**Background**

A university gait laboratory studies how much effort people save in walking when a device helps the calf muscles. It needs an unpowered, elastic ankle exoskeleton, worn as a pair, that takes up energy while the foot is on the ground and returns it at push-off. Each pair is fitted to one person. The laboratory will build 10 pairs a year.

**Goals**

- In level walking the ankle goes from 5° toes-down at foot-flat to 11° toes-up late in stance. The help there should reach at least 20 N m per ankle.
- In swing, from square to 20° toes-down, the device may resist the foot with no more than 0.5 N m.
- Each leg weighs no more than 503 g.
- It lasts 100,000 strides, about one study.
- A step on a stair, 20° toes-up with the device working, does no damage.
- Researchers can change the stiffness within five minutes, with the device worn, and can set the moment when help begins and ends to each person's gait.

**Constraints**

- The first wearer has ankle bones 80 mm across, a foot 110 mm wide at the ball, and a calf 110 mm wide and 125 mm deep about 340 mm above the ankle joint.
- It is worn with the wearer's own laced running shoes, US size 13. Their insoles may come out.
- At the ankle, nothing on the inner side may stand more than 75 mm from the leg's middle, so that the feet can pass.
- It is used indoors on a treadmill, with sweat and some dust.
- Parts and shop time should stay under €3,000 a pair, with no tooling that serves one wearer only.
- The maker is a small prototype workshop. It can't laminate composites and has no wire erosion.

The designer's answer:

**What the ankle asks for**

The brief wants two opposite things from one joint: 20 N m in stance and almost nothing in swing. The simplest answer is a tension spring behind the leg, from the heel to the calf, parallel to the Achilles tendon. I put its lower end 137 mm behind the ankle and 34 mm below it. The line to the calf then passes 133 mm from the ankle with the foot square, and 123 mm at 11° toes-up. A working load of 200 N therefore gives about 25 N m.

Could the spring stay connected all the time? If it starts to pull at 5° toes-down, it is stretched 12 mm when the foot swings through square. At 5.8 N/mm that is 68 N, or 9 N m against a limit of 0.5. If it starts at square instead, the same spring is stretched only 24.6 mm at 11° toes-up: 143 N and 17.6 N m, which is too little. So the upper end has to be held in stance and released in swing. A motor could do that, but the device is unpowered. The ankle's own motion must work the clutch.

**A clutch that the foot times**

An aramid cord runs from the spring to a small pulley behind the calf. The cord winds at 14 mm radius. Swinging to 20° toes-down takes in 48 mm; the pulley's 330° gives 80 mm, which lasts to about 33°. A flat spiral spring keeps the cord taut with 28 to 39 N mm, so 2 to 2.8 N. Such a small torque calls for ball bearings.

A ratchet holds 200 N × 14 mm = 2.8 N m without slip. Its pitch matters, because up to one tooth of stretch is lost at foot-flat. Thirty-two teeth step the cord by 2π × 14 / 32 = 2.75 mm, or 16 N. Sixteen teeth would lose up to 32 N of about 200.

Two pins on the pulley's flange work the pawl. One tips it in before heel strike, the other tips it out after the spring has recoiled. A ball plunger keeps it where it was put. The pins screw into rows of holes one tooth apart, and the eye bolt at the heel moves 1.5 mm either way, which shifts both moments together between those steps. That is how the pawl's timing suits each gait.

The pawl's line of force passes 9.87 mm from the pulley's axis, so it carries 2.8 / 0.00987 = 284 N. It sits near the cover, whose bearing takes 230 N of that. An F686 bearing bears 440 N static. Ratchet and pawl are hardened 420 stainless. The workshop has no wire erosion, so the tooth roots have a radius of 0.55 mm that a 1 mm cutter can mill. Plates, pulley, post and shafts are 7075 aluminium, milled or turned, to keep weight off the calf. One clutch design serves both legs.

If the cord is let go, the spiral spring runs the pulley to its end. An ear on the pulley then meets a polyurethane buffer with a rib behind it.

**Spring and overload**

Held from the last whole tooth at foot-flat, the spring line lengthens by 35.6 mm at 11° toes-up. The main spring has 23 coils of 3 mm wire, 19.5 mm outside, and gives 7.8 N/mm. I estimate that the frames bend 9 mm at 200 N, which leaves 5.8 N/mm in series: 207 N at the peak. On a stair at 20° toes-up the stretch is 54 mm and the force about 316 N. The cord is rated at 2 kN.

The spring hooks onto the eye and into the cord's loop, so another stiffness goes on without opening the clutch.

**Getting the force round the leg**

The cord pulls the clutch down, and the shin has to push back. At 25.5 N m and 250 mm above the ankle that is about 100 N, so a padded shell spreads it over the shin. Two uprights bring the rest down to the ankle.

One upright on the outer side would be lighter. But the cord pulls in the leg's middle plane, 53 mm from the hinge. On the stair, 316 N × 53 mm = 16.7 N m would bend a leaf arm of 11 × 4 mm to 570 MPa, above the yield of 7075. With a hinge on each side that moment largely cancels.

Each hinge has two 4 mm leaves, a plastic bush on an 8 mm pivot, and a thrust washer. At about 110 N the bush sees 110 / (8 × 5.5) = 2.5 MPa. The pivots' heads stand 91 mm apart, which leaves 5.5 mm beside each ankle bone. The leaves lie inside the frames; nuts, screw heads and a motion-capture marker on the outer nut stand outside.

**Frames without laminate**

Carbon laminate would be the obvious material, but this workshop can't make it, and a cast for each wearer breaks the rule on tooling. Bent aluminium would do for the uprights, not for a heel cup that grows into a lever. I print the frames and shells in PA12 powder, where a new wearer costs only a new file.

Nylon is soft, so depth has to replace stiffness. The uprights are up to 11.5 mm thick with skins of 1 to 1.3 mm, and the heel lever is an oval tube about 50 mm deep at its root. Both are solid where screws clamp, and have holes to let the powder out. The sole is 1.2 mm thick under the arch and thickens to 4.3 mm toward its edges at the ball, where the side walls run out and leave it to carry the bending.

A printed band twists under the cord, so the clutch's pad leans 6° toward the spring's lower end. In a stride the cord then leaves within 2.6° of the pulley's plane, and the flared track clears it to 3.8°. The mounting screw stands in line with the cord, so the pull doesn't turn the clutch about it.

**Putting it together**

Bearings, cord, buckle, toothed strap, plunger, binding posts and eye bolt are bought. There are no wires; the cord is the only line, and it runs free without a sheath.

The hinges are assembled first and screwed to the foot frame. Then come the eye bolt and the shank frame with its shell and strap. In the clutch, the spiral spring goes relaxed into an open barrel. The pulley is pressed half way on, wound one turn by its rim, and pressed home. The clutch goes on with one screw, its cord already wound. Then come the liners and the spring, and the cord is tied to the spring last. A new cord needs only the clutch's cover off.

**Check against the brief**

- Help of 20 N m: not shown yet. On a rigid leg it is 207 N × 0.123 m = 25.5 N m at 11° toes-up, or 24 N m with a whole tooth lost. That leaves about 5.6 mm of cord for flesh, foam and shoe to take; to be tested. Should they take more, the frames must be stiffer.
- Swing under 0.5 N m: to be tested. The spiral spring gives at most 2.8 N × 0.141 m = 0.39 N m; friction and the pins' push on the pawl come on top. Beyond the 0.11 N m left for them, the spiral spring must be weaker.
- Mass: missed. I estimate about 580 g a leg against 503, before the additions below. The nylon has no strength to spare for 77 g less: can the study bear the excess?
- 100,000 strides: missed. The spring's hooks see about 780 MPa of 850 in fatigue, and I estimate 14 MPa in the nylon, close to its fatigue limit of about 15. That is too close for a worn part: the nylon must be thickened where it bends most, the spring softened to match, since stiffer frames load its hooks more, and a slack safety cord run through it in case a hook breaks. How much thicker and how much softer has to be worked out together. So has a way to keep the safety cord's slack out of the coils: on the stair they open 316 / 7.8 / 23 = 1.8 mm each, enough to nip a 1.5 mm cord.
- Stair at 20°: to be tested. The pawl's bearing sees about 365 N of 440, and the spring's hooks about 1,190 MPa of the 1,410 at which they set.
- Stiffness change in five minutes: to be tested; one spring is unhooked, and the safety cord through it undone and fastened again. Only one spring is drawn so far; the others have to be worked out to the same fitted length.
- Timing: missed for the help; the pawl's is to be tested on each gait. The pins set where the pawl goes in and out; the help itself begins at foot-flat and ends as the spring recoils. Must the study move those two moments? That would take a different clutch.
- Wearer and shoe: met for the ankle bones, with 4 mm a side to the foam and 5.5 to the pivots' heads, and for the calf, with 116 mm across and about 138 mm front to back between the liners. Room for the 110 mm ball isn't shown: the walls run out there, but 112 mm ahead of the ankle they still stand about 24 mm high and 109 mm apart. That outline has to be checked on the foot, and widened or cut lower where it presses. Fit in the laced shoe is to be tested.
- Inner side within 75 mm: met, 65 mm over the screw heads.
- Sweat and dust: to be tested. The clutch's edges are open and its bearings unsealed, so they depend on grease. If they rust or clog, it needs a guard and stainless bearings.
- Cost: not costed; parts and shop time have to be priced against the €3,000 before release. Printed frames, bought bearings and one clutch design for both legs serve it.
- No tooling for one wearer: met. Frames and shells are printed from a file, and the shin pad is rolled over a plain round form.

One trade-off remains, and one danger. The frames take up about a quarter of the stretch, so each change of spring changes the ankle's stiffness by less than its rate suggests. And nothing limits the load: at 25° toes-up the hooks come close to setting, and a deeper squat would set them. A hook could then let go, so the line needs a limiter that yields softly above the stair's 316 N; its size and mass have to be worked out.

The model that follows has none of these changes yet. Nobody should walk in it until the thicker nylon, the softer spring, the safety cord and the limiter are in, and they hold up its release. Mass and timing wait for your answers.

design.py (build123d, millimetres) builds the pieces and their assembly, and ends with product, the parts list, where each made piece names the folder of its shop programs. Its other words: bodies: what moves as one, the first standing still; joins: how the copies of a body hold; joints: a tree, each at 0 in the pose drawn; flexible: thin and springy; stops: copies that meet at the end of a range; couples: gears, screws, belts and cables; followers: pushed along until they touch; springs: their two ends; cables: drawn only; order: each copy with the way it comes from, and how far; show: about six seconds of the product at work; stands: false if it is held, hung or bolted down; mounted: what a wall, door or bench holds; pushed: stays until it is moved on; yearly: how many are made in a year; spec: the ratings, loads, sizes and flows of such a product; tolerances: datums, sizes and fits that matter, by piece. Part 1 of 2:

FILE: design.py
import functools
import math

from build123d import *


# Frames are drawn for the left leg, about the ankle's centre: x to the rear, y to the inner side, z up.
INNER, OUTER = 1, -1
SIDES = (OUTER, INNER)
LEAD_IN = 0.3  # at seats and pins

# Hinges, from the ankle outward
ANKLE_HALF = 48  # inner face of the upper leaf: the pivots' heads stand 5.5 clear of ankle bones 80 wide
LEAF_T, LEAF_HEAD_D, LEAF_ARM_W, LEAF_ROOT_R = 4, 25, 11, 3.5
LEAF_HOLES = (18, 27.5)
LEAF_SCREW, LEAF_SCREW_HOLE, LEAF_WASHER_T = 4, 4.5, 0.8
LEAF_PLAY = 0.25  # round a leaf in its pocket
LEAF_WALL = 3.2  # frame between leaf and washer
UPPER_ARMS, LOWER_ARMS = (0,), (-45, 45)  # the arms' angles
LOWER_CLOCK = {OUTER: 27, INNER: 0}  # the lower leaf's middle, rearward from straight down
BUSH_D, BUSH_L, BUSH_FLANGE_D, BUSH_FLANGE_T = 10, 5.5, 15, 1  # with its thrust faces it takes the 1.1 N m with which the frames cock it
PIVOT_D, PIVOT_THREAD, PIVOT_HEAD_D, PIVOT_HEAD_T = 8, 5, 14, 1.5
PIVOT_PLAY, PIVOT_END_PLAY, THRUST_D, THRUST_T = 0.04, 0.15, 18, 1
PIVOT_SLOT_L, PIVOT_SLOT_W, PIVOT_SLOT_DEPTH = 7, 1.2, 1.5
PIVOT_STUD, PIVOT_TIP_CHAMFER, PIVOT_HEAD_CHAMFER = 11.4, 0.6, 0.4
PIVOT_RELIEF_D, PIVOT_RELIEF_W = 3.9, 1.5
PIVOT_JOURNAL = BUSH_FLANGE_T + LEAF_T + THRUST_T + PIVOT_END_PLAY
PIVOT_L = PIVOT_JOURNAL + PIVOT_STUD
LOWER_LEAF_Y = ANKLE_HALF - BUSH_FLANGE_T + PIVOT_JOURNAL
LOCK_NUT_H, PIVOT_NUT_ROOM_D, LEAF_HEAD_ROOM = 6.2, 16, 0.8
MARKER_D, MARKER_RECESS_D, MARKER_RECESS = 10, 5.3, 1.8

# Shank frame
UPRIGHT_KNEES = [  # inner face: half width, height, radius
    (ANKLE_HALF, -12, 0), (ANKLE_HALF, 50, 400), (44, 110, 380), (62, 280, 400), (62, 380, 0),
]
CUFF_HALF = UPRIGHT_KNEES[-1][0]
BAND_BACK, BAND_R = 77, 52
BAND_ROWS = [  # height, thickness of the band and of the uprights' rear edge
    (4, 4), (200, 5.4), (257, 6.8), (303, 9), (328, 10.5), (349, 10), (372, 5.6),
]
BAND_CORNER_ANGLES, FRAME_SECTION_STEP = (14, 33, 52, 71, 88), 23
BAND_BOTTOM, BAND_TOP, BAND_LEVEL = 314, 361, 62  # the band is level behind BAND_LEVEL, and lies higher on the inner side
RIB_MIDDLE = {OUTER: 2, INNER: -3}
RIB_SHAPE = [(-30, -2.2), (-20, 0), (-10, 0.75), (0, 1), (10, 0.8), (20, 0.2)]  # place across the upright, share of the rib's height
RIB_EDGE_T = 4.4
RIB_ROWS = [(4, 8.4), (28, 9), (90, 11), (172, 11.5), (292, 10.5), (340, 9.5), (372, 5.4)]  # height, thickness in the middle
FRAME_WALL, HOLLOW_FROM, SOLID_STRIP_W, SOLID_STRIP_TO = 1.2, 19, 16, 38  # uprights and band are hollow, for stiffness in nylon
HOLLOW_ROWS = [(0, 1.2), (170, 1), (300, 1.3), (380, 1.3)]  # height, outer skin
HOLLOW_RIMS = {  # solid rim at each corner of the outline, up the front, round the band and down the rear: it follows the bending moment
    OUTER: (1.5, 1.5, 1.6, 2.6, 3, 1.8, 1.5, 1.5, 1.8, 5.5, 1.6, 1.5, 1.5),
    INNER: (1.5, 1.5, 1.6, 4, 4, 1.8, 1.5, 1.5, 1.8, 8, 2.6, 1.5, 1.5),
}
WEB_ANGLES, WEB_T, WEB_HOLE_D = (8, 32, 58), 1.6, 4  # webs across the band's hollow keep it square where it curves, and let the powder through
ESCAPE_D, ESCAPE_Z, ESCAPE_Y, ESCAPE_BAND_Z = 6, (50, 140, 230, 305), 20, 338  # ways out for the powder, under the liner
UPRIGHT_EDGES = {  # front edge upward, then rear edge downward: x, z, radius
    OUTER: (
        [(-16, 9, 3), (-18, 90, 200), (-16, 170, 200), (-14, 332, 25), (16, 354, 20)],
        [(23, 310, 11), (24, 170, 200), (22, 70, 200), (24, 16, 3)],
    ),
    INNER: (
        [(-18, 9, 5), (-21, 60, 100), (-20, 170, 200), (-23, 342, 25), (6, 365, 30)],
        [(14, 320, 13), (13, 230, 300), (16, 80, 200), (21, 17, 10)],
    ),
}
BACK_BEYOND = 110
LINER_T, LINER_MARGIN, LINER_END = 4, 5.5, -LEAF_HEAD_D / 2
LINER_EYE_D, LINER_KEY_D = BUSH_FLANGE_D + 1, 7  # room for the pivot's head, and for the key to the buckle's screw
CLUTCH_PAD_X, CLUTCH_PAD_W, CLUTCH_PAD_Z, CLUTCH_SLOT_W, CLUTCH_SLOT_DEPTH = 88, 21, (332, 357), 15.5, 1
# The pad aims the pulley at the spring's anchor, since a nylon band twists under the cord: the cord then leaves within 2.6 deg of its plane
CLUTCH_TILT = 6
MOUNT_Z, MOUNT_SCREW, INSERT_D, INSERT_L = 347, 5, 6, 6

# Shin shell
SHIN_R, SHIN_FRONT, SHIN_LEAN, SHIN_TILT = 61, -47, 7.2, 2  # inner radius; front at SHIN_BOTTOM; lean forward and inward
SHIN_BOTTOM, SHIN_TOP = 163, 343
SHELL_T, SHELL_GAP = 1, 0.3
SHELL_STEP_X, SHELL_MIDDLE, SHELL_SECTION_STEP = -33, 260, 22  # it steps out over the uprights at SHELL_STEP_X
SHELL_ROWS = [(148, 0), (192, 0), (236, 0.4), (280, 2.6), (324, 1.2), (368, 0)]  # height, swell over the shin
SHELL_EDGES = {  # lower edge, rear edge, upper edge: x, z, radius
    OUTER: [(-40, SHIN_BOTTOM, 0), (15, 160, 12), (12, 260, 200), (1, 325, 30), (-14, 346, 10), (-55, SHIN_TOP, 0)],
    INNER: [(-40, SHIN_BOTTOM, 0), (-15, 157, 30), (12, 158, 10), (9, 330, 30), (-10, 355, 20), (-40, SHIN_TOP, 40), (-55, SHIN_TOP, 0)],
}
SHELL_CREASE, SHELL_RISER = 1.4, 1.6  # a joggle runs ahead of each upright: its height, and the width of its riser
SHELL_CREASES = {  # x, z, radius
    OUTER: [(-22, 140, 0), (-36, 304, 25), (-11, 360, 0)],
    INNER: [(-23, 140, 0), (-33, 290, 200), (-31, 328, 25), (-19, 360, 0)],
}
SHELL_SCREWS = [(-6, 192), (-11, 325)]  # x, z on the inner upright
BINDER_HEAD_D, BINDER_BARREL_D, BINDER_BARREL_L, BINDER_THREAD, BINDER_SCREW_L, BINDER_FLANGE_T = 10, 5, 4.5, 4, 5, 0.8
BINDER_DEPTH, SHELL_PAD_T, STRAP_PAD_T = 2.8, 2.2, 2.5  # what the binding screws clamp
STRAP_PATCH_D, STRAP_PATCH_T = 34, 0.8  # inside the shell, where the strap pulls
SHIN_LINER_WRAP = (46, 64)  # half angle at its lower and upper end
SHIN_LINER_L = (SHIN_TOP - SHIN_BOTTOM) / math.cos(math.radians(SHIN_LEAN)) + 2 * LINER_MARGIN + 2

# Strap and buckle
STRAP_W, STRAP_T, STRAP_TOOTH, STRAP_PITCH, STRAP_RISE = 15, 1.8, 1.2, 3.5, 41
STRAP_Y, STRAP_BEND_X, STRAP_BEND_R, STRAP_BEND = -75, 2, 49, 54
STRAP_WAIST = (12.5, 12, 13, 14.6)  # its widths between the eye and the teeth
STRAP_EYE_FLAT, STRAP_TEETH = 11.5, range(-22, 12)  # teeth are counted from the buckle
BUCKLE_X, BUCKLE_Z = 24, 330
BUCKLE_L, BUCKLE_W, BUCKLE_FLOOR, BUCKLE_CHEEK, BUCKLE_HUB_Z, BUCKLE_HUB_R = 34, 21, 1.5, 2.5, 9.5, 6.5
BUCKLE_BOSS_D, BUCKLE_BOSS_H, BUCKLE_SCREW, BUCKLE_SCREW_L, BUCKLE_SINK_D = 8, 3, 4, 10, 9
BUCKLE_WAY = BUCKLE_W - 2 * BUCKLE_CHEEK

# Foot frame
SOLE_Z, FOOT_WALL = -85, 1.4
FOOT_PLAN = [  # round the foot from the heel, by the inner side: x, y; shares of the ears' flare, of the arch, and of the wall's thicker top and foot
    (64, 0, 0, 0, 0, 0), (57, 20, 0.15, 0, 0.1, 0.1), (38, 34, 0.65, 0, 1.3, 0.4), (14, 38.5, 1, 0.1, 0.7, 0.05), (-14, 39.5, 1, 0.6, 0.7, 0),
    (-44, 42, 0.85, 1, 1.1, 0.05), (-78, 48, 0.5, 0.7, 1.1, 0.45), (-112, 56, 0.1, 0.2, 0.5, 0.7), (-148, 60, 0, 0, 0, 0.6), (-180, 48, 0, 0, 0, 0),
    (-190, 10, 0, 0, 0, 0), (-178, -34, 0, 0, 0, 0), (-148, -55, 0, 0, 0, 0.6), (-112, -58, 0.1, 0, 0.3, 0.9), (-78, -52, 0.45, 0, 1, 0.45),
    (-44, -44, 0.8, 0, 0.95, 0.05), (-14, -39.5, 1, 0, 0.7, 0), (14, -38.5, 1, 0, 0.7, 0.05), (38, -34, 0.65, 0, 1.3, 0.4), (57, -20, 0.15, 0, 0.1, 0.1),
]
FOOT_ROWS = [  # height above the sole, inset of the wall, flare of the ears, inset of the arch; more wall inside, toward its top and toward its foot
    (0, 13, 0, 12, 0, 6.5), (2, 8.5, 0, 11, 0, 5), (5.5, 4.5, 0, 9, 0, 3.4), (10.5, 1.6, 0.3, 6, 0, 2.2), (17, 0, 1.8, 3, 0, 1.8),
    (24, 0, 5, 1, 0.2, 1.6), (31, 0, 9.4, 0, 0.7, 1.5), (38, 0, 14, 0, 1.6, 1.5), (45, 0, 18, 0, 2.9, 1.5), (52, 0, 20.6, 0, 3.9, 1.5),
    (60, 0, 21.8, 0, 4.2, 1.5), (68, 0, 22, 0, 4.4, 1.5), (76, 0, 21.8, 0, 4.2, 1.5), (84, 0, 21, 0, 3.2, 1.5),
]
SOLE_EDGE_Y, SOLE_SECTION_STEP, SOLE_LEAST = 40, 17, 1
SOLE_ROWS = [  # the sole is dished, and thickest where the walls run out into it: x, thickness in the middle and at SOLE_EDGE_Y
    (-170, 1.4, 2), (-150, 2, 3.8), (-128, 2.2, 4.3), (-105, 1.8, 3.4), (-75, 1.2, 1.8), (-40, 1.2, 1.3), (0, 1.3, 1.8), (30, 1.7, 2.6), (68, 1.8, 2.6),
]
FOOT_RIM = [  # the upper edge, from the heel forward: x, z, radius. The walls run out beside the ball of the foot
    (80, -56, 0), (48, -50, 30), (24, -22, 10), (13, -8, 0), (-25, -9, 12),
    (-54, -39, 90), (-118, -63, 80), (-156, -82, 0), (-200, -82, 0),
]
FOOT_FRONT = [(80, -80, 0), (80, 80, 0), (-135, 80, 0), (-166, 25, 60), (-155, -45, 30), (-125, -80, 0)]  # the sole ends along the toe joints: x, y, radius
LEVER_ROWS = [  # one arm, from inside the ear to the tip: x, half width, top, bottom, thickness, top drawn in, bottom drawn in
    (-3, 58, -15, -33, 2, 0, 0.6), (11, 57.6, -4, -45, 7.4, 0, 4), (29, 56, 0, -51, 12.5, 0, 6), (54, 49, -8, -52, 13, 0, 3),
    (82, 35, -14, -54, 12.5, 1, 0), (106, 21, -15, -57, 12, 3, 0), (123, 15, -22, -58, 11, 2, 0),
    (134, 9, -37, -58, 12, 0, 0), (138, 0, -47, -57, 12, 0, 0),
]
LEVER_OVAL = [  # its section: across, up
    (1, 0), (0.92, 0.55), (0.58, 0.9), (0, 1), (-0.58, 0.9), (-0.92, 0.55),
    (-1, 0), (-0.92, -0.55), (-0.58, -0.9), (0, -1), (0.58, -0.9), (0.92, -0.55),
]
LEVER_SECTIONS = 40
LEVER_SOLID_R = 37  # round the ankle, where the leaves' screws clamp
LEVER_HOLLOW = [  # section, wall, upper and lower rim: they follow the bending moment
    (3, 3.4, 6, 6), (5, 2.2, 2.6, 5), (8, 1.5, 2, 5.5), (10, 1.3, 1.7, 4), (13, 1.1, 1.5, 2), (15, 1.1, 1.7, 1.8), (17, 1.3, 4, 1.8), (18, 2, 6, 2),
]
LEVER_ESCAPE_D, LEVER_ESCAPES = 4.5, (8, 16)  # it is thick and hollow, with ways out for the powder at these sections
ANCHOR, ANCHOR_LEAN = (137, -34), 8  # where the spring hooks in; the eye bolt's forward lean
EYE_D, EYE_WIRE, EYE_THREAD, EYE_SHANK, EYE_COLLAR_D, EYE_COLLAR_T = 7, 3, 5, 14, 10, 1.5
EYE_SET = 1.5  # the bolt screws in or out so far, which sets the cord between two teeth; the upper nut locks it
NUT_FLATS, EYE_NUT_H, EYE_NUT_PLAY, EYE_GRIP = 8, 2.7, 0.15, 5
EYE_BOSS_D, EYE_BOSS_H, EYE_BOSS_R = 21, EYE_SHANK - EYE_NUT_H + 0.7, 5

# Main spring, 8 N/mm, of music wire: with the frames in series the cord sees 5.8 N/mm, 207 N in a stride and 370 N at 25 deg toes-up.
# Its hooks then bear 780 MPa, of 850 in fatigue, and 1390 MPa, of 1410 before they set
SPRING_WIRE, SPRING_D, SPRING_COILS, SPRING_FREE, SPRING_FITTED = 3, 19.5, 23, 116, 116.2
CORD_D, CORD_LOOP_L, CORD_NEWTONS = 1.5, 22, 200
LOOP_R = (SPRING_WIRE + CORD_D) / 2

# Clutch, about the pulley's axis: x to the wearer's right, y up, z rearward from the base's inner face
PLATE_T, PLATE_GAP = 2.5, 16
PAWL_AT = (-21, -11.5)
POST_AT = (PAWL_AT[0], -24)
SCREW_LOBE_R, PULLEY_LOBE_R, PAWL_LOBE_R, STOP_LOBE_R, POST_LOBE_R, LUG_R, BLOCK_HOLLOW_R = 3, 9.5, 9, 3.5, 5.5, 6.5, 4.5
COVER_SCREWS, COVER_SCREW = [(-9.5, 23.5), (-18.5, 23.5), (-18.5, 15)], 2.5
COVER_SCREW_HOLE, COVER_TAP_DRILL, COVER_THREAD_L, COVER_DRILL_L, COVER_DOWEL_D = 2.9, 2.05, 6.5, 8.5, 2.05
BEARING_BORE, BEARING_D, BEARING_W, BEARING_FLANGE_D, BEARING_FLANGE_T = 6, 13, 3.5, 15, 1  # F686, 440 N static
JOURNAL_OVER, BORE_UNDER = 0.005, 0.003  # the middles of their tolerances: 1 to 16 um tight, which takes 10 at most of class MC5's 13 to 20
BEARING_BALLS, BEARING_BALL_D = 10, 2
BALL_PATH_R = (BEARING_BORE + BEARING_D) / 4
PIN_D, PIN_PRESS, LONG_PIN_L = 2, 0.02, 20  # an oversize dowel, tight in any H7 hole

# Pulley: 80 mm of cord in just under a turn
FLANGE_D, DRUM_D, PULLEY_TURN = 38, 26.5, 330
CORD_R = (DRUM_D + CORD_D) / 2
LUG_AT, LUG_HOLE = (-CORD_R, 33), 5.5  # the mounting screw stands in line with the cord
SKIRT_Z, INNER_FLANGE_Z, GROOVE_Z, OUTER_FLANGE_Z, RATCHET_Z = 1.3, 3.8, 4.7, 7.8, 12  # where each begins
FLANGE_FLARE = 5  # the track's outer wall falls away from the cord, which clears its rim up to 3.8 deg out of plane
FLANGE_RIM_Z = OUTER_FLANGE_Z + (FLANGE_D - DRUM_D) / 2 * math.tan(math.radians(FLANGE_FLARE))
POCKET_D, POCKET_Z = 24, 5.2  # it covers the take-up spring's barrel
CORD_HOLE_D, CORD_SINK_D, CORD_HOLE_Z, CORD_HOLE_ANGLE, KNOT_Z = 1.6, 2.1, 6.7, 270, 5.8  # three quarters of a turn stay on the drum, and ease the knot
CORD_SINK_L = CORD_SINK_D / 2 / math.tan(math.radians(59))  # a drill's point breaks the hole's edge
EAR_R, EAR_W, EAR_ROOT_R, END_STOP_R, END_STOP_ANGLE = 18, 2, 2.6, 16, 180  # an ear on the skirt meets a pin in the base squarely
# That pin is a polyurethane buffer, which catches the pulley when the cord is let go. A rib backs it, and the flange above keeps it in its hole
BUFFER_D, BUFFER_L, BUFFER_HOLE, BUFFER_IN = 4, 5, 3.9, 1.5
BACKING_H, BACKING_ENDS = BUFFER_L - BUFFER_IN, [(240, 0.8), (305, 1.5)]  # the rib's ends: angle round the buffer from straight outward, radius
EAR_ANGLE = END_STOP_ANGLE + PULLEY_TURN + math.degrees(math.asin((EAR_W + BUFFER_D) / 2 / END_STOP_R))
SEAT_D, SEAT_PRESS, COLLAR_D, SHAFT_END_PLAY = 7, 0.03, 8.4, 0.2
# The timing pins screw into rows of holes one tooth apart, 2.75 mm of cord, and are moved to suit the gait
TIMING_PIN, TIMING_PIN_L, TIMING_PIN_IN = 2, 4, 2  # each stops on its plain shank
TIMING_TAP_DRILL, TIMING_THREAD_L, TIMING_DRILL_L = 1.6, 2.6, 3.2  # blind, so that the cord's track is unbroken
ENGAGE_R, ENGAGE_ANGLE, ENGAGE_STEPS = 17.2, 183.5, range(0, 4)
RELEASE_R, RELEASE_ANGLE, RELEASE_STEPS = 14.4, 304, range(-2, 4)

# Ratchet, pawl and detent. A timing pin pushes the pawl's nose past the detent's ball, which then snaps it home
RATCHET_D, RATCHET_T, RATCHET_BORE, RATCHET_TEETH, TOOTH_DEPTH, TOOTH_LAND = 26, 2.5, 7.06, 32, 1.2, 0.3
TOOTH_ANGLE = 360 / RATCHET_TEETH
TOOTH_ROOT_R = 0.55  # room for a 1 mm cutter
ROTOR_SCREW, ROTOR_SCREW_R, ROTOR_SCREW_HOLE, ROTOR_SINK_D, LIGHTENING_D = 2, 7.7, 2.2, 4.5, 5
PAWL_T, PAWL_HUB_R, PAWL_TIP_R, PAWL_LIFT = 2.3, 5.25, 0.5, 17.5
PAWL_RAMP, PAWL_RAMP_L, PAWL_HORN_R = 25, 3.1, 0.8  # the engage pin lands on this ramp, and drives the tip in among the teeth
PAWL_THROAT = (11.6, 5.3, -6)  # centre and radius of the hollow under its tip
PAWL_BACK = (2.1, 10.2, -3)  # the engage pin runs off the horn into this hollow, and a tooth takes the load
PAWL_Z = RATCHET_Z + RATCHET_T - PAWL_T + 0.1
NOSE_R, NOSE_FLANK, NOSE_CREST, STOP_ON_BACK = 0.2, 35, 11.5, -60
POST_W, POST_H, POST_R, TENON_W, TENON_H, TENON_PRESS, TENON_PLAY = 8, 6, 1, 6, 3, 0.02, 0.02
PLUNGER_D, PLUNGER_L, PLUNGER_BALL_D, PLUNGER_STROKE, PLUNGER_Z = 4, 9, 2.5, 0.8, RATCHET_Z + 0.8
BALL_R = (PAWL_HUB_R + PLUNGER_BALL_D / 2) / math.cos(math.radians(NOSE_FLANK - NOSE_CREST))
# Its slotted end is set flush with the post. The nose then uses 0.53 of its stroke, with 0.13 to spare at either end
PLUNGER_PRELOAD = BALL_R - PLUNGER_BALL_D / 2 + PLUNGER_STROKE + PLUNGER_L - (PAWL_AT[1] - POST_AT[1] + POST_H / 2)

# Take-up spring, which keeps the cord taut: a flat spiral in a barrel on the base, from a slot in the shaft's arbor to a slot in the barrel's wall.
# Both slots are open at the top, so it is hooked in plain view, relaxed, before the pulley goes on.
# Two turns wound it gives 39 N mm at 930 MPa, and a stride lets it down to 28 N mm at 680 MPa
STRIP_T, STRIP_W, STRIP_Z, STRIP_TANG, STRIP_HOOK, STRIP_PLAY = 0.25, 4, 1.1, 1.1, 15, 0.02  # the hook's length is an angle
BARREL_D, BARREL_BORE, BARREL_H, BARREL_SLOT_W, BARREL_LOBE_R = 22.6, 21, 4.9, 2, 11.5
ARBOR_D, ARBOR_SLOT_W, ARBOR_SLOT_DEPTH = 11, 1, 1.2
SPIRAL_TURNS, SPIRAL_PITCH, SPIRAL_ANGLE = 7, 0.5, CORD_HOLE_ANGLE

STRIDE = {
    "left": dict(at=(195, -200, 100.5), yaw=6, roll=-5, pitch=-4.5, lean=0),
    "right": dict(at=(-217, 205, 92.2), yaw=-2, roll=-3, pitch=9.5, lean=2),
}
TOES_UP, TOES_DOWN, STRIDE_SECONDS = 12, 36, 4
GAIT = [  # per cent of a stride from heel strike, toes-down angle
    (8, 5), (25, -2), (38, -8), (50, -11), (58, 2), (63, 15), (67, 19), (75, 13), (88, 6),
]
STANCE_END = 60  # per cent; the spring has recoiled


def polar(radius, angle, centre=(0, 0)):
    return Vector(*centre) + Vector(radius, 0).rotate(Axis.Z, angle)


def rounded(corners, closed=True):
    """A wire through corners (x, y, radius), each rounded by its own radius."""
    points, runs = [Vector(x, y) for x, y, _ in corners], []
    for k, (here, (_, _, radius)) in enumerate(zip(points, corners)):
        if not radius:
            runs.append((here, None, here))
            continue
        back, on = (points[k - 1] - here).normalized(), (points[(k + 1) % len(points)] - here).normalized()
        half = math.radians(back.get_angle(on)) / 2
        reach, crown = radius / math.tan(half), radius / math.sin(half) - radius
        runs.append((here + back * reach, here + (back + on).normalized() * crown, here + on * reach))
    return chained(runs, closed)


def chained(runs, closed=True):
    """Arcs (start, middle, end) or sharp points, with straight lines between them."""
    edges = []
    for k, (start, middle, end) in enumerate(runs):
        if middle is not None:
            edges.append(Edge.make_three_point_arc(start, middle, end))
        following = runs[(k + 1) % len(runs)][0]
        if (closed or k < len(runs) - 1) and (following - end).length > 1e-6:
            edges.append(Edge.make_line(end, following))
    return Wire(edges)


def tangent(a, b):
    """Direction of the outward normal along the line that runs from circle a to circle b, each (x, y, radius)."""
    span = math.dist(a[:2], b[:2])
    ratio = (a[2] - b[2]) / span
    return math.degrees(math.atan2(b[1] - a[1], b[0] - a[0]) - math.acos(round(ratio) if abs(ratio) > 1 - 1e-9 else ratio))


def belt(circles):
    """The face inside a belt that runs anticlockwise round circles (x, y, radius); a negative radius is a hollow."""
    runs = []
    for k, (x, y, radius) in enumerate(circles):
        start, end = tangent(circles[k - 1], circles[k]), tangent(circles[k], circles[(k + 1) % len(circles)])
        sweep = (end - start) % 360 if radius > 0 else -((start - end) % 360)
        first, middle, last = (polar(radius, start + sweep * share, (x, y)) for share in (0, 0.5, 1))
        runs.append((first, middle if radius else None, last))
    return Face(chained(runs))


def nook(a, b, radius):
    """The hollow of that radius which touches the lobes a and b from outside."""
    span, to_a, to_b = math.dist(a[:2], b[:2]), a[2] + radius, b[2] + radius
    angle = math.atan2(b[1] - a[1], b[0] - a[0]) - math.acos((span**2 + to_a**2 - to_b**2) / (2 * span * to_a))
    return (a[0] + to_a * math.cos(angle), a[1] + to_a * math.sin(angle), -radius)


def lobed(lobes):
    """A plate round lobes (centre, radius, radius of the hollow to the next, or 0 for a straight edge)."""
    rounds, circles = [(*centre, radius) for centre, radius, _ in lobes], []
    for k, (_, _, hollow) in enumerate(lobes):
        circles += [rounds[k], nook(rounds[k], rounds[(k + 1) % len(rounds)], hollow)] if hollow else [rounds[k]]
    return belt(circles)


def eased(rows, at):
    """The row at that value of the first column, on curves that pass through the rows and never overshoot them."""
    k = max(i for i in range(len(rows) - 1) if i == 0 or rows[i][0] <= at)
    rates = [[(v - u) / (b[0] - a[0]) for u, v in zip(a, b)] for a, b in zip(rows, rows[1:])]
    slopes = [rates[0], *([2 * p * q / (p + q) if p * q > 0 else 0 for p, q in zip(a, b)] for a, b in zip(rates, rates[1:])), rates[-1]]
    h = rows[k + 1][0] - rows[k][0]
    t = (at - rows[k][0]) / h
    return [
        (1 + 2 * t) * (1 - t) ** 2 * a + t * (1 - t) ** 2 * h * p + t * t * (3 - 2 * t) * b + t * t * (t - 1) * h * q
        for a, b, p, q in zip(rows[k], rows[k + 1], slopes[k], slopes[k + 1])
    ]


def spline(points, closed=False, pace=None):
    """A curve through points; curves of one loft share their pace, so that the skin doesn't twist."""
    return Edge.make_spline(points, periodic=closed, parameters=pace or list(range(len(points) + closed)))


def pace_of(points):
    return [sum((b - a).length for a, b in zip(points[:k], points[1:])) for k in range(len(points))]


@functools.cache
def leaf_outline(arms, grow=0):
    """A hinge leaf: its round head, and an arm at each of the angles."""
    with BuildSketch() as outline:
        Circle(LEAF_HEAD_D / 2 + grow)
        for angle in arms:
            with Locations(polar(LEAF_HOLES[-1] / 2, angle)):
                SlotCenterToCenter(LEAF_HOLES[-1], LEAF_ARM_W + 2 * grow, rotation=angle)
        fillet([v for v in outline.vertices() if abs(Vector(v).length - LEAF_HEAD_D / 2 - grow) < 1e-3 and v.X > 1], LEAF_ROOT_R - grow)
    return outline.sketch.face()


def leaf_holes(arms):
    return [polar(radius, angle) for angle in arms for radius in LEAF_HOLES]


def upper_seat(side):
    """The upper leaf's inner face: z outward, x along its arm."""
    return Plane((0, side * ANKLE_HALF, 0), x_dir=(0, 0, 1), z_dir=(0, side, 0))


def lower_seat(side):
    clock = math.radians(LOWER_CLOCK[side])
    return Plane((0, side * LOWER_LEAF_Y, 0), x_dir=(math.sin(clock), 0, -math.cos(clock)), z_dir=(0, side, 0))


def side_trim(edges):
    """The body that trims a frame: each side's outline, carried from the middle outward."""
    with BuildPart() as trim:
        for side in SIDES:
            extrude(Plane.XZ * Face(rounded(edges[side])), amount=100, dir=(0, side, 0))
    return trim.part


def shifted(corners, by):
    """An open run of corners moved to its left, by one distance or one for each, with radii to match."""
    points, out = [Vector(x, y) for x, y, _ in corners], []
    for k, (here, (_, _, radius), by) in enumerate(zip(points, corners, by if isinstance(by, list) else [by] * len(corners))):
        before = (here - points[k - 1] if k else points[1] - here).normalized()
        after = (points[k + 1] - here).normalized() if k < len(points) - 1 else before
        moved = here + (before + after).rotate(Axis.Z, 90) * (by / (1 + before.dot(after)))
        out.append((moved.X, moved.Y, radius and max(radius - math.copysign(1, before.cross(after).Z) * by, 3)))
    return out


@functools.cache
def upright_line(inset=0):
    return rounded(shifted(UPRIGHT_KNEES, inset), closed=False)


@functools.cache
def half_width(z):
    """From the leg's middle to an upright's inner face, at that height."""
    return upright_line().distance_to_with_closest_points(Edge.make_line((0, z), (100, z)))[1].X


def band_plan(inset):
    half, back, radius = CUFF_HALF - inset, BAND_BACK - inset, BAND_R - inset
    return Face(rounded([(-100, -half, 0), (back, -half, radius), (back, half, radius), (-100, half, 0)]))


@functools.cache
def leg_room(inset):
    """The room inside the shank frame, or inside its liner."""
    knees = shifted(UPRIGHT_KNEES, inset)
    with BuildPart() as room:
        extrude(Plane.YZ * Face(rounded([*knees, *((-y, z, r) for y, z, r in reversed(knees))])), amount=90, both=True)
        extrude(band_plan(inset), amount=400, both=True, mode=Mode.INTERSECT)
    return room.part


def rib_points(side, z, proud=0):
    """Across an upright's outer face, from front to rear."""
    height, band = eased(RIB_ROWS, z)[1] - RIB_EDGE_T, eased(BAND_ROWS, z)[1]
    rise = lambda share: share * (height if share >= 0 else 1.5)
    thick = lambda x, share: max(RIB_EDGE_T + rise(share), band) if x > 0 else RIB_EDGE_T + rise(share)
    return [Vector(RIB_MIDDLE[side] + x, side * (half_width(z) + thick(x, share) + proud), z) for x, share in RIB_SHAPE]


def frame_points(z, proud=0):
    radius = BAND_R - CUFF_HALF + half_width(z) + eased(BAND_ROWS, z)[1] + proud
    corner = [(BAND_BACK - BAND_R + radius * math.sin(a), CUFF_HALF - BAND_R + radius * math.cos(a)) for a in map(math.radians, BAND_CORNER_ANGLES)]
    back = {side: [Vector(x, side * y, z) for x, y in corner] for side in SIDES}
    return [*rib_points(OUTER, z, proud), *back[OUTER], *back[INNER][::-1], *rib_points(INNER, z, proud)[::-1]]


def frame_sections(hollow=False):
    pace, levels = pace_of(frame_points(BAND_BOTTOM)), range(BAND_ROWS[0][0], BAND_ROWS[-1][0] + 1, FRAME_SECTION_STEP)
    rows = [frame_points(z, -eased(HOLLOW_ROWS, z)[1] if hollow else 0) for z in levels]
    return [Face(Wire([spline(points, pace=pace), Edge.make_line(points[-1], points[0])])) for points in rows]


def frame_edge(side):
    front, rear = UPRIGHT_EDGES[side]
    return [*front, (BAND_LEVEL, BAND_TOP, 100), (BACK_BEYOND, BAND_TOP, 0), (BACK_BEYOND, BAND_BOTTOM, 0), (BAND_LEVEL, BAND_BOTTOM, 100), *rear]


def liner_edge(side):
    """The liner stands out all round the frame, and ends in a round tongue behind the hinge."""
    edge = shifted(frame_edge(side), LINER_MARGIN)
    return [(-9, LINER_END, 8), (*edge[0][:2], 15), *edge[1:-1], (*edge[-1][:2], 15), (9, LINER_END, 8)]


def shell_seat(x, z):
    """Where the shell is screwed to the inner upright: on the upright's outer face, z outward."""
    at = lambda x, z: Vector(x, eased([(p.X, p.Y) for p in rib_points(INNER, z)], x)[1], z)
    normal = (at(x, z + 4) - at(x, z - 4)).cross(at(x + 4, z) - at(x - 4, z))
    return Plane(at(x, z), x_dir=at(x, z + 4) - at(x, z - 4), z_dir=normal)


def on_strap(along, across=0, up=0):
    """A point of the strap, which climbs round the shin shell: along from the buckle's middle, up from its underside."""
    run, z, _ = Vector(along, across).rotate(Axis.Z, STRAP_RISE)
    bent = STRAP_BEND_X - BUCKLE_X - run
    turn = min(max(bent / STRAP_BEND_R, 0), math.radians(STRAP_BEND))
    out, on = Vector(-math.sin(turn), -math.cos(turn)), Vector(math.cos(turn), -math.sin(turn))
    return Vector(STRAP_BEND_X, STRAP_Y + STRAP_BEND_R, BUCKLE_Z + z) + out * (STRAP_BEND_R + up) - on * (bent - turn * STRAP_BEND_R)


def strap_plane(along):
    here = on_strap(along)
    return Plane(here, x_dir=on_strap(along + 0.01) - here, z_dir=on_strap(along, 0, 1) - here)


STRAP_BEND_END = (STRAP_BEND_X - BUCKLE_X - STRAP_BEND_R * math.radians(STRAP_BEND)) / math.cos(math.radians(STRAP_RISE))
STRAP_EYE = STRAP_BEND_END - STRAP_EYE_FLAT
STRAP_SEAT = strap_plane(STRAP_EYE)
BUCKLE_SEAT = strap_plane(0).offset(-BUCKLE_FLOOR)
BUCKLE_SCREW_SEAT = strap_plane(0).offset(-BUCKLE_SCREW_L - 0.3).reverse()
MOUNT_SEAT = Plane((CLUTCH_PAD_X, 0, MOUNT_Z), x_dir=(0, 1, 0), z_dir=Vector(1, 0, 0).rotate(Axis.Y, -CLUTCH_TILT))
CLUTCH_SEAT = Plane(MOUNT_SEAT.location * Pos(-LUG_AT[0], -LUG_AT[1], PLATE_T))
EYE_CENTRE_Z = EYE_COLLAR_T + EYE_WIRE * 2 / 3 + EYE_D / 2
ANCHOR_PLANE = Plane((ANCHOR[0], 0, ANCHOR[1]), x_dir=(0, 1, 0), z_dir=Vector(0, 0, 1).rotate(Axis.Y, -ANCHOR_LEAN))
EYE_SEAT = ANCHOR_PLANE.offset(SPRING_WIRE / 2 - EYE_D / 2 - EYE_CENTRE_Z - EYE_SET - EYE_NUT_H)
UP, DOWN = (Align.CENTER, Align.CENTER, Align.MIN), (Align.CENTER, Align.CENTER, Align.MAX)


def leaf_fixings(seat, arms):
    """Bosses, spot faces and holes for the screws of one leaf."""
    faces = [seat.offset(LEAF_T + LEAF_WALL).location * Location(at) for at in leaf_holes(arms)]
    with BuildPart() as bosses:
        with Locations(*faces):
            Cylinder(LEAF_ARM_W / 2 - 0.4, LEAF_WALL - 0.5, align=DOWN)
    with BuildPart() as holes:
        with Locations(*faces):
            Cylinder(LEAF_ARM_W / 2 - 0.6, 4, align=UP)
            Cylinder(LEAF_SCREW_HOLE / 2, LEAF_WALL + 1, align=DOWN)
    return bosses.part, holes.part


def shank_hollow():
    """The room between the frame's two skins. It stays solid wherever a screw clamps."""
    with BuildPart() as hollow:
        loft(frame_sections(hollow=True))
        add(leg_room(-FRAME_WALL), mode=Mode.SUBTRACT)
        add(side_trim({side: shifted(frame_edge(side), [-rim for rim in HOLLOW_RIMS[side]]) for side in SIDES}), mode=Mode.INTERSECT)
        Box(200, 200, 2 * HOLLOW_FROM, mode=Mode.SUBTRACT)
        Box(SOLID_STRIP_W, 200, 2 * SOLID_STRIP_TO, mode=Mode.SUBTRACT)
        with Locations(*(shell_seat(x, z) for x, z in SHELL_SCREWS)):
            Cylinder(BINDER_HEAD_D / 2 + 2, 24, mode=Mode.SUBTRACT)
        with Locations(BUCKLE_SEAT):
            Cylinder(BUCKLE_SINK_D / 2 + 3, 24, mode=Mode.SUBTRACT)
        with Locations((CLUTCH_PAD_X, 0, CLUTCH_PAD_Z[0] + 1)):
            Box(24, CLUTCH_SLOT_W - 1, 40, align=UP, mode=Mode.SUBTRACT)
        for side in SIDES:
            for angle in WEB_ANGLES:
                out = polar(1, side * (90 - angle))
                middle = Vector(BAND_BACK - BAND_R, side * (CUFF_HALF - BAND_R), ESCAPE_BAND_Z) + out * (BAND_R + eased(BAND_ROWS, ESCAPE_BAND_Z)[1] / 2)
                with BuildSketch(Plane(middle, x_dir=out, z_dir=out.rotate(Axis.Z, 90))):
                    Rectangle(16, 80)
                    Circle(WEB_HOLE_D / 2, mode=Mode.SUBTRACT)
                extrude(amount=WEB_T / 2, both=True, mode=Mode.SUBTRACT)
            with Locations(*(Plane((RIB_MIDDLE[side], side * half_width(z), z), z_dir=(0, side, 0)) for z in ESCAPE_Z)):
                Cylinder(ESCAPE_D / 2, 4 * FRAME_WALL)
            with Locations(Plane((BAND_BACK, side * ESCAPE_Y, ESCAPE_BAND_Z), z_dir=(1, 0, 0))):
                Cylinder(ESCAPE_D / 2, 4 * FRAME_WALL)
    return hollow.part


@functools.cache
def make_left_shank_frame():
    with BuildPart() as frame:
        loft(frame_sections())
        add(leg_room(0), mode=Mode.SUBTRACT)
        add(side_trim({side: frame_edge(side) for side in SIDES}), mode=Mode.INTERSECT)
        add(shank_hollow(), mode=Mode.SUBTRACT)
        for side in SIDES:
            bosses, holes = leaf_fixings(upper_seat(side), UPPER_ARMS)
            add(bosses)
            add(holes, mode=Mode.SUBTRACT)
            extrude(upper_seat(side).offset(-1) * leaf_outline(UPPER_ARMS, LEAF_PLAY), amount=LEAF_T + 1, dir=(0, side, 0), mode=Mode.SUBTRACT)
            with Locations(upper_seat(side)):
                Cylinder(LEAF_HEAD_D / 2 + LEAF_HEAD_ROOM, 30, mode=Mode.SUBTRACT)  # clears the lower leaf's head
        # Pad for the clutch, with a slot that keeps its lug upright
        with BuildSketch(MOUNT_SEAT.offset(CLUTCH_SLOT_DEPTH)):
            with Locations((0, sum(CLUTCH_PAD_Z) / 2 - MOUNT_Z)):
                RectangleRounded(CLUTCH_PAD_W, CLUTCH_PAD_Z[1] - CLUTCH_PAD_Z[0], 4)
        extrude(amount=BAND_BACK + FRAME_WALL - CLUTCH_PAD_X)
        with Locations(MOUNT_SEAT):
            Box(CLUTCH_SLOT_W, 50, PLATE_T, align=UP, mode=Mode.SUBTRACT)
            Cylinder(INSERT_D / 2, 13, align=DOWN, mode=Mode.SUBTRACT)
        # Pad for the buckle, with a socket for its square boss
        with Locations(BUCKLE_SEAT):
            Cylinder(BUCKLE_W / 2 - 0.5, 5, align=DOWN)
            Box(BUCKLE_BOSS_D + 0.4, BUCKLE_BOSS_D + 0.4, BUCKLE_BOSS_H + 0.3, align=DOWN, mode=Mode.SUBTRACT)
            Cylinder(LEAF_SCREW_HOLE / 2, 12, align=DOWN, mode=Mode.SUBTRACT)
        with Locations(BUCKLE_SCREW_SEAT):
            Cone(BUCKLE_SCREW / 2, BUCKLE_SINK_D / 2, (BUCKLE_SINK_D - BUCKLE_SCREW) / 2, align=DOWN, mode=Mode.SUBTRACT)
            Cylinder(BUCKLE_SINK_D / 2, 4, align=UP, mode=Mode.SUBTRACT)
        for x, z in SHELL_SCREWS:
            with Locations(shell_seat(x, z)):
                Cylinder(BINDER_HEAD_D / 2 + 0.5, 1.5, align=DOWN)
                Cylinder(BINDER_HEAD_D / 2 + 0.3, 3, align=UP, mode=Mode.SUBTRACT)
                Cylinder(BINDER_BARREL_D / 2 + 0.15, 12, align=DOWN, mode=Mode.SUBTRACT)
            with Locations(shell_seat(x, z).offset(-BINDER_DEPTH)):
                Cylinder(BINDER_HEAD_D / 2 + 0.3, 10, align=DOWN, mode=Mode.SUBTRACT)
    return frame.part


def make_right_shank_frame():
    with BuildPart() as frame:
        add(make_left_shank_frame().mirror(Plane.XZ))
    return frame.part


@functools.cache
def make_left_frame_liner():
    with BuildPart() as liner:
        add(leg_room(0))
        add(leg_room(LINER_T), mode=Mode.SUBTRACT)
        add(side_trim({side: liner_edge(side) for side in SIDES}), mode=Mode.INTERSECT)
        with Locations(Plane.XZ):
            Cylinder(LINER_EYE_D / 2, 200, mode=Mode.SUBTRACT)
        with Locations(BUCKLE_SEAT):
            Cylinder(LINER_KEY_D / 2, 20, align=DOWN, mode=Mode.SUBTRACT)
    return liner.part


def make_right_frame_liner():
    with BuildPart() as liner:
        add(make_left_frame_liner().mirror(Plane.XZ))
    return liner.part


def shell_points(z):
    """The shell's inner face, but for the joggle: round the shin, then rising over each upright."""
    swell, lean = eased(SHELL_ROWS, z)[1] + SHELL_CREASE, math.radians(SHIN_LEAN)
    depth = SHIN_R / math.cos(lean)
    middle = SHIN_FRONT + depth - (z - SHIN_BOTTOM) * math.tan(lean)
    wrap = math.acos((middle - SHELL_STEP_X) / depth)
    inward = (z - SHIN_BOTTOM) * math.tan(math.radians(SHIN_TILT))
    shin = [Vector(middle - (depth + swell) * math.cos(wrap * k / 3), inward + (SHIN_R + swell) * math.sin(wrap * k / 3), z) for k in range(-3, 4)]
    return [*rib_points(OUTER, z, SHELL_GAP)[:0:-1], *shin, *rib_points(INNER, z, SHELL_GAP)[1:]]


def shell_sections(inner, outer):
    """Sections of a layer that lies between those distances outside the shell's inner face."""
    pace, sections = pace_of(shell_points(SHELL_MIDDLE)), []
    for z in range(SHELL_ROWS[0][0], SHELL_ROWS[-1][0] + 1, SHELL_SECTION_STEP):
        points = shell_points(z)
        face = spline(points, pace=pace)
        a, b = ([p + face.tangent_at(p).rotate(Axis.Z, 90) * by for p in points] for by in (inner, outer))
        sections.append(Face(Wire([spline(a, pace=pace), Edge.make_line(a[-1], b[-1]), spline(b, pace=pace), Edge.make_line(b[0], a[0])])))
    return sections


def strap_pad(diameter, inner, outer):
    """A round piece of such a layer, under the strap's eye."""
    with BuildPart() as pad:
        loft(shell_sections(inner - SHELL_CREASE, outer - SHELL_CREASE))
        with Locations(STRAP_SEAT):
            Cylinder(diameter / 2, 16, align=DOWN, mode=Mode.INTERSECT)
    return pad.part


def beside_crease(inner, outer, far_x, by=0):
    """The part of such a layer that lies between the creases, moved rearward by so much, and far_x."""
    creases = {side: shifted(SHELL_CREASES[side], -by) for side in SIDES}
    with BuildPart() as layer:
        loft(shell_sections(inner, outer))
        add(side_trim({side: [*crease, (far_x, crease[-1][1], 0), (far_x, crease[0][1], 0)] for side, crease in creases.items()}), mode=Mode.INTERSECT)
    return layer.part


@functools.cache
def make_left_shin_shell():
    with BuildPart() as shell:
        loft(shell_sections(-SHELL_CREASE, SHELL_T))
        add(side_trim({side: [(-100, SHIN_BOTTOM, 0), *SHELL_EDGES[side], (-100, SHIN_TOP, 0)] for side in SIDES}), mode=Mode.INTERSECT)
        add(strap_pad(STRAP_PATCH_D, -STRAP_PATCH_T, SHELL_T / 2))
        add(beside_crease(SHELL_T - SHELL_CREASE, 2 * SHELL_T, -100), mode=Mode.SUBTRACT)
        add(beside_crease(-2 * SHELL_CREASE, 0, 50, SHELL_RISER), mode=Mode.SUBTRACT)
        for x, z in SHELL_SCREWS:
            with Locations(shell_seat(x, z)):
                Cylinder(BINDER_HEAD_D / 2, SHELL_PAD_T, align=UP)
                Cylinder(BINDER_BARREL_D / 2 + 0.15, 12, mode=Mode.SUBTRACT)
        add(strap_pad(BINDER_HEAD_D + 5, SHELL_T / 4, 7))
        with Locations(STRAP_SEAT):
            Cylinder(BINDER_BARREL_D / 2 + 0.15, 20, mode=Mode.SUBTRACT)
        with Locations(STRAP_SEAT.offset(-STRAP_PAD_T)):
            Cylinder(BINDER_HEAD_D / 2 + 0.3, 8, align=DOWN, mode=Mode.SUBTRACT)
    return shell.part


def make_right_shin_shell():
    with BuildPart() as shell:
        add(make_left_shin_shell().mirror(Plane.XZ))
    return shell.part


def make_shin_liner():
    """About the axis of the shell's front, from its lower end."""
    sections = []
    for k in range(7):
        z, wrap = SHIN_LINER_L * k / 6, SHIN_LINER_WRAP[0] + (SHIN_LINER_WRAP[1] - SHIN_LINER_WRAP[0]) * k / 6
        outside, inside = ([polar(r, 180 + a) + Vector(0, 0, z) for a in (-wrap, 0, wrap)] for r in (SHIN_R, SHIN_R - LINER_T))
        sections.append(Face(chained([outside, inside[::-1]])))
    with BuildPart() as liner:
        loft(sections)
    return liner.part


SHIN_LINER_SEAT = Plane(Pos(SHIN_FRONT, 0, SHIN_BOTTOM) * Rot(-SHIN_TILT, -SHIN_LEAN, 0) * Pos(SHIN_R, 0, -LINER_MARGIN - 1))


def foot_section(height, inset, flare, arch, *more):
    points = []
    for k, (x, y, ear, instep, *shares) in enumerate(FOOT_PLAN):
        inward = (Vector(*FOOT_PLAN[(k + 1) % len(FOOT_PLAN)][:2]) - Vector(*FOOT_PLAN[k - 1][:2])).normalized().rotate(Axis.Z, 90)
        thicker = sum(wall * share for wall, share in zip(more, shares))
        points.append(Vector(x, y + math.copysign(flare * ear, y), SOLE_Z + height) + inward * (inset + arch * instep + thicker))
    return Face(Wire([spline(points, closed=True)]))


def foot_inside_rows():
    """The rows moved inward by the wall, square to the heel's round edge."""
    edge = shifted([(-inset, height, 0) for height, inset, *_ in FOOT_ROWS], FOOT_WALL)
    return [(height if k else SOLE_LEAST, -inset, *row[2:]) for k, ((inset, height, _), row) in enumerate(zip(edge, FOOT_ROWS))]

def sole_section(x):
    _, middle, edge = eased(SOLE_ROWS, x)
    top = [Vector(x, side * 2 * SOLE_EDGE_Y, SOLE_Z + middle + (edge - middle) * (2 * side) ** 2) for side in (OUTER, 0, INNER)]
    return Face(chained([top, *((Vector(x, p.Y, SOLE_Z), None, Vector(x, p.Y, SOLE_Z)) for p in (top[2], top[0]))]))


def foot_room():
    with BuildPart() as room:
        loft([foot_section(*row) for row in foot_inside_rows()])
        loft([sole_section(x) for x in range(SOLE_ROWS[0][0], SOLE_ROWS[-1][0] + 1, SOLE_SECTION_STEP)], mode=Mode.SUBTRACT)
    return room.part


def lever_section(k, wall=0, upper_rim=0, lower_rim=0):
    """An upright oval along the U, counted from the outer ear round the tip to the inner ear; less wall and rims, that of its hollow."""
    rows = [*((x, -y, *rest) for x, y, *rest in LEVER_ROWS), *LEVER_ROWS[-2::-1]]
    pace = pace_of([Vector(x, y) for x, y, *_ in rows])
    path, along = spline([Vector(x, y) for x, y, *_ in rows], pace=pace), pace[-1] * k / LEVER_SECTIONS
    _, top, bottom, thick, top_in, bottom_in = eased([(s, *row[2:]) for s, row in zip(pace, rows)], along)
    at = Vector(path.geom_adaptor().Value(along))
    inward, points = path.tangent_at(at).rotate(Axis.Z, 90), []
    for across, share in LEVER_OVAL:
        up = share * (1 - 2 * (upper_rim if share > 0 else lower_rim) / (top - bottom))
        tuck = top_in * up**2 if up > 0 else -bottom_in * up**3
        points.append(at + inward * (across * (thick / 2 - wall) + tuck) + Vector(0, 0, (top + bottom + up * (top - bottom)) / 2))
    return Face(Wire([spline(points, closed=True)]))


def lever_hollow():
    """The room in each arm, with a way out for the powder at both ends, on the side toward the shoe."""
    steps = range(LEVER_HOLLOW[0][0], LEVER_HOLLOW[-1][0] + 1)
    with BuildPart() as hollow:
        for first, way in ((0, 1), (LEVER_SECTIONS, -1)):
            arm = {k: lever_section(first + way * k, *eased(LEVER_HOLLOW, k)[1:]) for k in steps}
            loft(list(arm.values()))
            for face in (arm[k] for k in LEVER_ESCAPES):
                across = face.normal_at().cross(Vector(0, 0, 1))
                with Locations(Plane(face.center(), z_dir=across * -math.copysign(1, across.Y * face.center().Y))):
                    Cylinder(LEVER_ESCAPE_D / 2, 8, align=UP)
        with Locations(Plane.XZ):
            Cylinder(LEVER_SOLID_R, 200, mode=Mode.SUBTRACT)
    return hollow.part


def round_ended(diameter, height, radius):
    """A cylinder that hangs from z = 0, with its lower edge rounded."""
    with BuildPart() as body:
        Cylinder(diameter / 2, height, align=DOWN)
        fillet(body.edges().sort_by(Axis.Z)[0], radius)
    return body.part


def eye_boss():
    """The round knob in which the lever's arms meet."""
    with BuildPart() as boss:
        add(round_ended(EYE_BOSS_D, EYE_BOSS_H, EYE_BOSS_R))
        fillet(boss.edges().sort_by(Axis.Z)[-1], EYE_BOSS_R / 2)
    return boss.part


@functools.cache
def make_left_foot_frame():
    with BuildPart() as frame:
        # Sole plate, heel cup and ears
        loft([foot_section(*row[:4]) for row in FOOT_ROWS])
        add(foot_room(), mode=Mode.SUBTRACT)
        extrude(Plane.XZ * Face(rounded([*FOOT_RIM, (FOOT_RIM[-1][0], 10, 0), (FOOT_RIM[0][0], 10, 0)])), amount=100, both=True, mode=Mode.SUBTRACT)
        extrude(Plane.XY.offset(SOLE_Z - 1) * Face(rounded(FOOT_FRONT)), amount=100, dir=(0, 0, 1), mode=Mode.INTERSECT)
        # Heel lever
        loft([lever_section(k) for k in range(LEVER_SECTIONS + 1)])
        add(lever_hollow(), mode=Mode.SUBTRACT)
        add(EYE_SEAT.location * eye_boss())
        add(EYE_SEAT.offset(40).location * round_ended(SPRING_D + 2, 40, 3), mode=Mode.SUBTRACT)  # room for the spring's hook
        with Locations(EYE_SEAT):
            Cylinder(EYE_THREAD / 2 + 0.25, 30, align=DOWN, mode=Mode.SUBTRACT)
        with BuildSketch(EYE_SEAT.offset(-EYE_GRIP)):  # keeps the lower nut from turning
            RegularPolygon(NUT_FLATS / 2 + EYE_NUT_PLAY, 6, major_radius=False)
        extrude(amount=-EYE_SHANK, mode=Mode.SUBTRACT)
        for side in SIDES:
            bosses, holes = leaf_fixings(lower_seat(side), LOWER_ARMS)
            add(bosses)
            add(holes, mode=Mode.SUBTRACT)
            extrude(lower_seat(side).offset(LEAF_T) * leaf_outline(LOWER_ARMS, LEAF_PLAY), amount=LEAF_T + 6, dir=(0, -side, 0), mode=Mode.SUBTRACT)
            with Locations(lower_seat(side)):
                Cylinder(PIVOT_NUT_ROOM_D / 2, 20, align=UP, mode=Mode.SUBTRACT)
    return frame.part


def make_right_foot_frame():
    with BuildPart() as frame:
        add(make_left_foot_frame().mirror(Plane.XZ))
    return frame.part


def mouths(part, z):
    """The rims of the holes in the faces at that height."""
    return [edge for face in part.faces().filter_by(Plane.XY) if abs(face.center().Z - z) < 1e-6 for wire in face.inner_wires() for edge in wire.edges()]


def make_upper_leaf():
    with BuildPart() as leaf:
        extrude(leaf_outline(UPPER_ARMS), amount=LEAF_T, dir=(0, 0, 1))
        Hole(BUSH_D / 2)  # H7, for the bush
        chamfer(mouths(leaf, 0) + mouths(leaf, LEAF_T), LEAD_IN)
        with Locations(*leaf_holes(UPPER_ARMS)):
            Hole(LEAF_SCREW / 2)
    return leaf.part


def make_lower_leaf():
    with BuildPart() as leaf:
        extrude(leaf_outline(LOWER_ARMS), amount=LEAF_T, dir=(0, 0, 1))
        with Locations((0, 0, LEAF_T)):
            Hole(PIVOT_THREAD / 2)  # tapped: the pivot screws in to its shoulder, and the nut locks it
            with Locations(*leaf_holes(LOWER_ARMS)):
                Hole(LEAF_SCREW / 2)
    return leaf.part


def turned(profile):
    """The section of a round piece, from corners (radius, z)."""
    return Plane.XZ * Face(Wire.make_polygon(profile))


def pivot_profile():
    """From the stud's tip to the head's rim."""
    head, journal, stud = PIVOT_HEAD_D / 2, (PIVOT_D - PIVOT_PLAY) / 2, PIVOT_THREAD / 2
    return [
        (stud - PIVOT_TIP_CHAMFER, PIVOT_L), (stud, PIVOT_L - PIVOT_TIP_CHAMFER), (stud, PIVOT_JOURNAL),
        (journal - 0.1, PIVOT_JOURNAL), (journal, PIVOT_JOURNAL - LEAD_IN), (journal, 0), (head, 0), (head, -PIVOT_HEAD_T),
    ]


def make_pivot_pin():
    with BuildPart() as pin:
        revolve(turned([(0, PIVOT_L), *pivot_profile(), (0, -PIVOT_HEAD_T)]), Axis.Z)
        chamfer(pin.edges().sort_by(Axis.Z)[0], PIVOT_HEAD_CHAMFER)
        with BuildSketch(Plane.XY.offset(PIVOT_JOURNAL)):  # the thread runs out in this relief
            Circle(PIVOT_D)
            Circle(PIVOT_RELIEF_D / 2, mode=Mode.SUBTRACT)
        extrude(amount=PIVOT_RELIEF_W, mode=Mode.SUBTRACT)
        with BuildSketch(Plane.XY.offset(-PIVOT_HEAD_T)):
            SlotOverall(PIVOT_SLOT_L, PIVOT_SLOT_W)
        extrude(amount=PIVOT_SLOT_DEPTH, mode=Mode.SUBTRACT)
    return pin.part


# The clutch's lobed plates
TOOTH_GAP_R = RATCHET_D / 2 - TOOTH_DEPTH + TOOTH_ROOT_R
PAWL_TIP = (-TOOTH_GAP_R - PAWL_AT[0], -PAWL_AT[1], PAWL_TIP_R)
PAWL_HORN = (*tuple(Vector(PAWL_TIP[:2]) + Vector(-PAWL_RAMP_L, PAWL_TIP_R - PAWL_HORN_R).rotate(Axis.Z, PAWL_RAMP))[:2], PAWL_HORN_R)
STOP_AT = tuple(Vector(*PAWL_AT) + polar(-PAWL_BACK[2] - PIN_D / 2, STOP_ON_BACK, PAWL_BACK[:2]).rotate(Axis.Z, PAWL_LIFT))[:2]
END_STOP_AT = tuple(polar(END_STOP_R, END_STOP_ANGLE))[:2]
BACKING_LOBES = [(tuple(polar(BUFFER_HOLE / 2 + radius, END_STOP_ANGLE + angle, END_STOP_AT))[:2], radius) for angle, radius in BACKING_ENDS]
SHAFTS_AT = [(0, 0), PAWL_AT]
LOWER_LOBES = [(STOP_AT, STOP_LOBE_R, 6), (PAWL_AT, PAWL_LOBE_R, 6), (POST_AT, POST_LOBE_R, 14)]
BARREL_SLOT = Rot(0, 0, SPIRAL_ANGLE) * Pos(0, (STRIP_T - BARREL_SLOT_W) / 2 + STRIP_PLAY)
ARBOR_SLOT = Rot(0, 0, SPIRAL_ANGLE) * Pos(ARBOR_D / 2 - ARBOR_SLOT_DEPTH, (ARBOR_SLOT_W - STRIP_T) / 2)


def cover_outline():
    screws = [(COVER_SCREWS[0], SCREW_LOBE_R, 2.7), (COVER_SCREWS[1], SCREW_LOBE_R, 2.7), (COVER_SCREWS[2], SCREW_LOBE_R, 10)]
    return lobed([*screws, *LOWER_LOBES, ((0, 0), PULLEY_LOBE_R, 12)])


def base_outline():
    lug = [(COVER_SCREWS[0], SCREW_LOBE_R, 3.5), (LUG_AT, LUG_R, 3.5)]
    return lobed([*lug, (COVER_SCREWS[1], SCREW_LOBE_R, 0), (COVER_SCREWS[2], SCREW_LOBE_R, 10), *LOWER_LOBES, ((0, 0), BARREL_LOBE_R, 9)])


def block_outline():
    return lobed([(COVER_SCREWS[0], SCREW_LOBE_R, 0), (COVER_SCREWS[1], SCREW_LOBE_R, 0), (COVER_SCREWS[2], SCREW_LOBE_R, BLOCK_HOLLOW_R)])


def backing_outline():
    return lobed([(*BACKING_LOBES[0], 0), (*BACKING_LOBES[1], BUFFER_HOLE / 2)])


def tenon_outline(grow=0):
    with BuildSketch() as tenon:
        SlotOverall(TENON_W + 2 * grow, TENON_H + 2 * grow)
    return tenon.sketch.face()


def make_clutch_base():
    """Its inner face lies on z = 0; the block on it spaces the cover, and the barrel holds the take-up spring."""
    with BuildPart() as base:
        extrude(base_outline(), amount=PLATE_T, dir=(0, 0, -1))
        with Locations(*SHAFTS_AT):  # H7 seats for F686 bearings, whose flanges lie on the inner face
            Cylinder(BEARING_D / 2, PLATE_T, align=DOWN, mode=Mode.SUBTRACT)
        with Locations(STOP_AT):  # H7, for the dowel
            Cylinder(PIN_D / 2, PLATE_T, align=DOWN, mode=Mode.SUBTRACT)
        with Locations(LUG_AT):
            Cylinder(LUG_HOLE / 2, PLATE_T, align=DOWN, mode=Mode.SUBTRACT)
        extrude(Pos(*POST_AT) * tenon_outline(), amount=PLATE_T, dir=(0, 0, -1), mode=Mode.SUBTRACT)
        chamfer(mouths(base, 0), LEAD_IN)
        with Locations(END_STOP_AT):
            Cylinder(BUFFER_HOLE / 2, BUFFER_IN, align=DOWN, mode=Mode.SUBTRACT)
        extrude(backing_outline(), amount=BACKING_H, dir=(0, 0, 1))
        extrude(block_outline(), amount=PLATE_GAP, dir=(0, 0, 1))
        with Locations(*((x, y, PLATE_GAP) for x, y in COVER_SCREWS)):
            Cylinder(COVER_SCREW / 2, COVER_THREAD_L, align=DOWN, mode=Mode.SUBTRACT)
            Cylinder(COVER_TAP_DRILL / 2, COVER_DRILL_L, align=DOWN, mode=Mode.SUBTRACT)
        with BuildSketch():
            Circle(BARREL_D / 2)
            Circle(BARREL_BORE / 2, mode=Mode.SUBTRACT)
        extrude(amount=BARREL_H)
        with Locations(BARREL_SLOT * Pos(BARREL_D / 2, 0, STRIP_Z)):  # for the spring's hook
            Box(BARREL_SLOT_W * 2, BARREL_SLOT_W, BARREL_H, align=UP, mode=Mode.SUBTRACT)
    return base.part


def make_clutch_cover():
    """Its inner face lies on z = 0."""
    with BuildPart() as cover:
        extrude(cover_outline(), amount=PLATE_T, dir=(0, 0, 1))
        with Locations(*SHAFTS_AT):  # H7 seats for F686 bearings, whose flanges lie on the inner face
            Cylinder(BEARING_D / 2, PLATE_T, align=UP, mode=Mode.SUBTRACT)
        with Locations(STOP_AT):  # a slip fit; this pin and the post's tenon locate the cover
            Cylinder(COVER_DOWEL_D / 2, PLATE_T, align=UP, mode=Mode.SUBTRACT)
        with Locations(*COVER_SCREWS):
            Cylinder(COVER_SCREW_HOLE / 2, PLATE_T, align=UP, mode=Mode.SUBTRACT)
        extrude(Pos(*POST_AT) * tenon_outline(), amount=PLATE_T, dir=(0, 0, 1), mode=Mode.SUBTRACT)
        chamfer(mouths(cover, 0), LEAD_IN)
    return cover.part


def post_outline():
    with BuildSketch() as outline:
        RectangleRounded(POST_W, POST_H, POST_R)
    return outline.sketch.face()
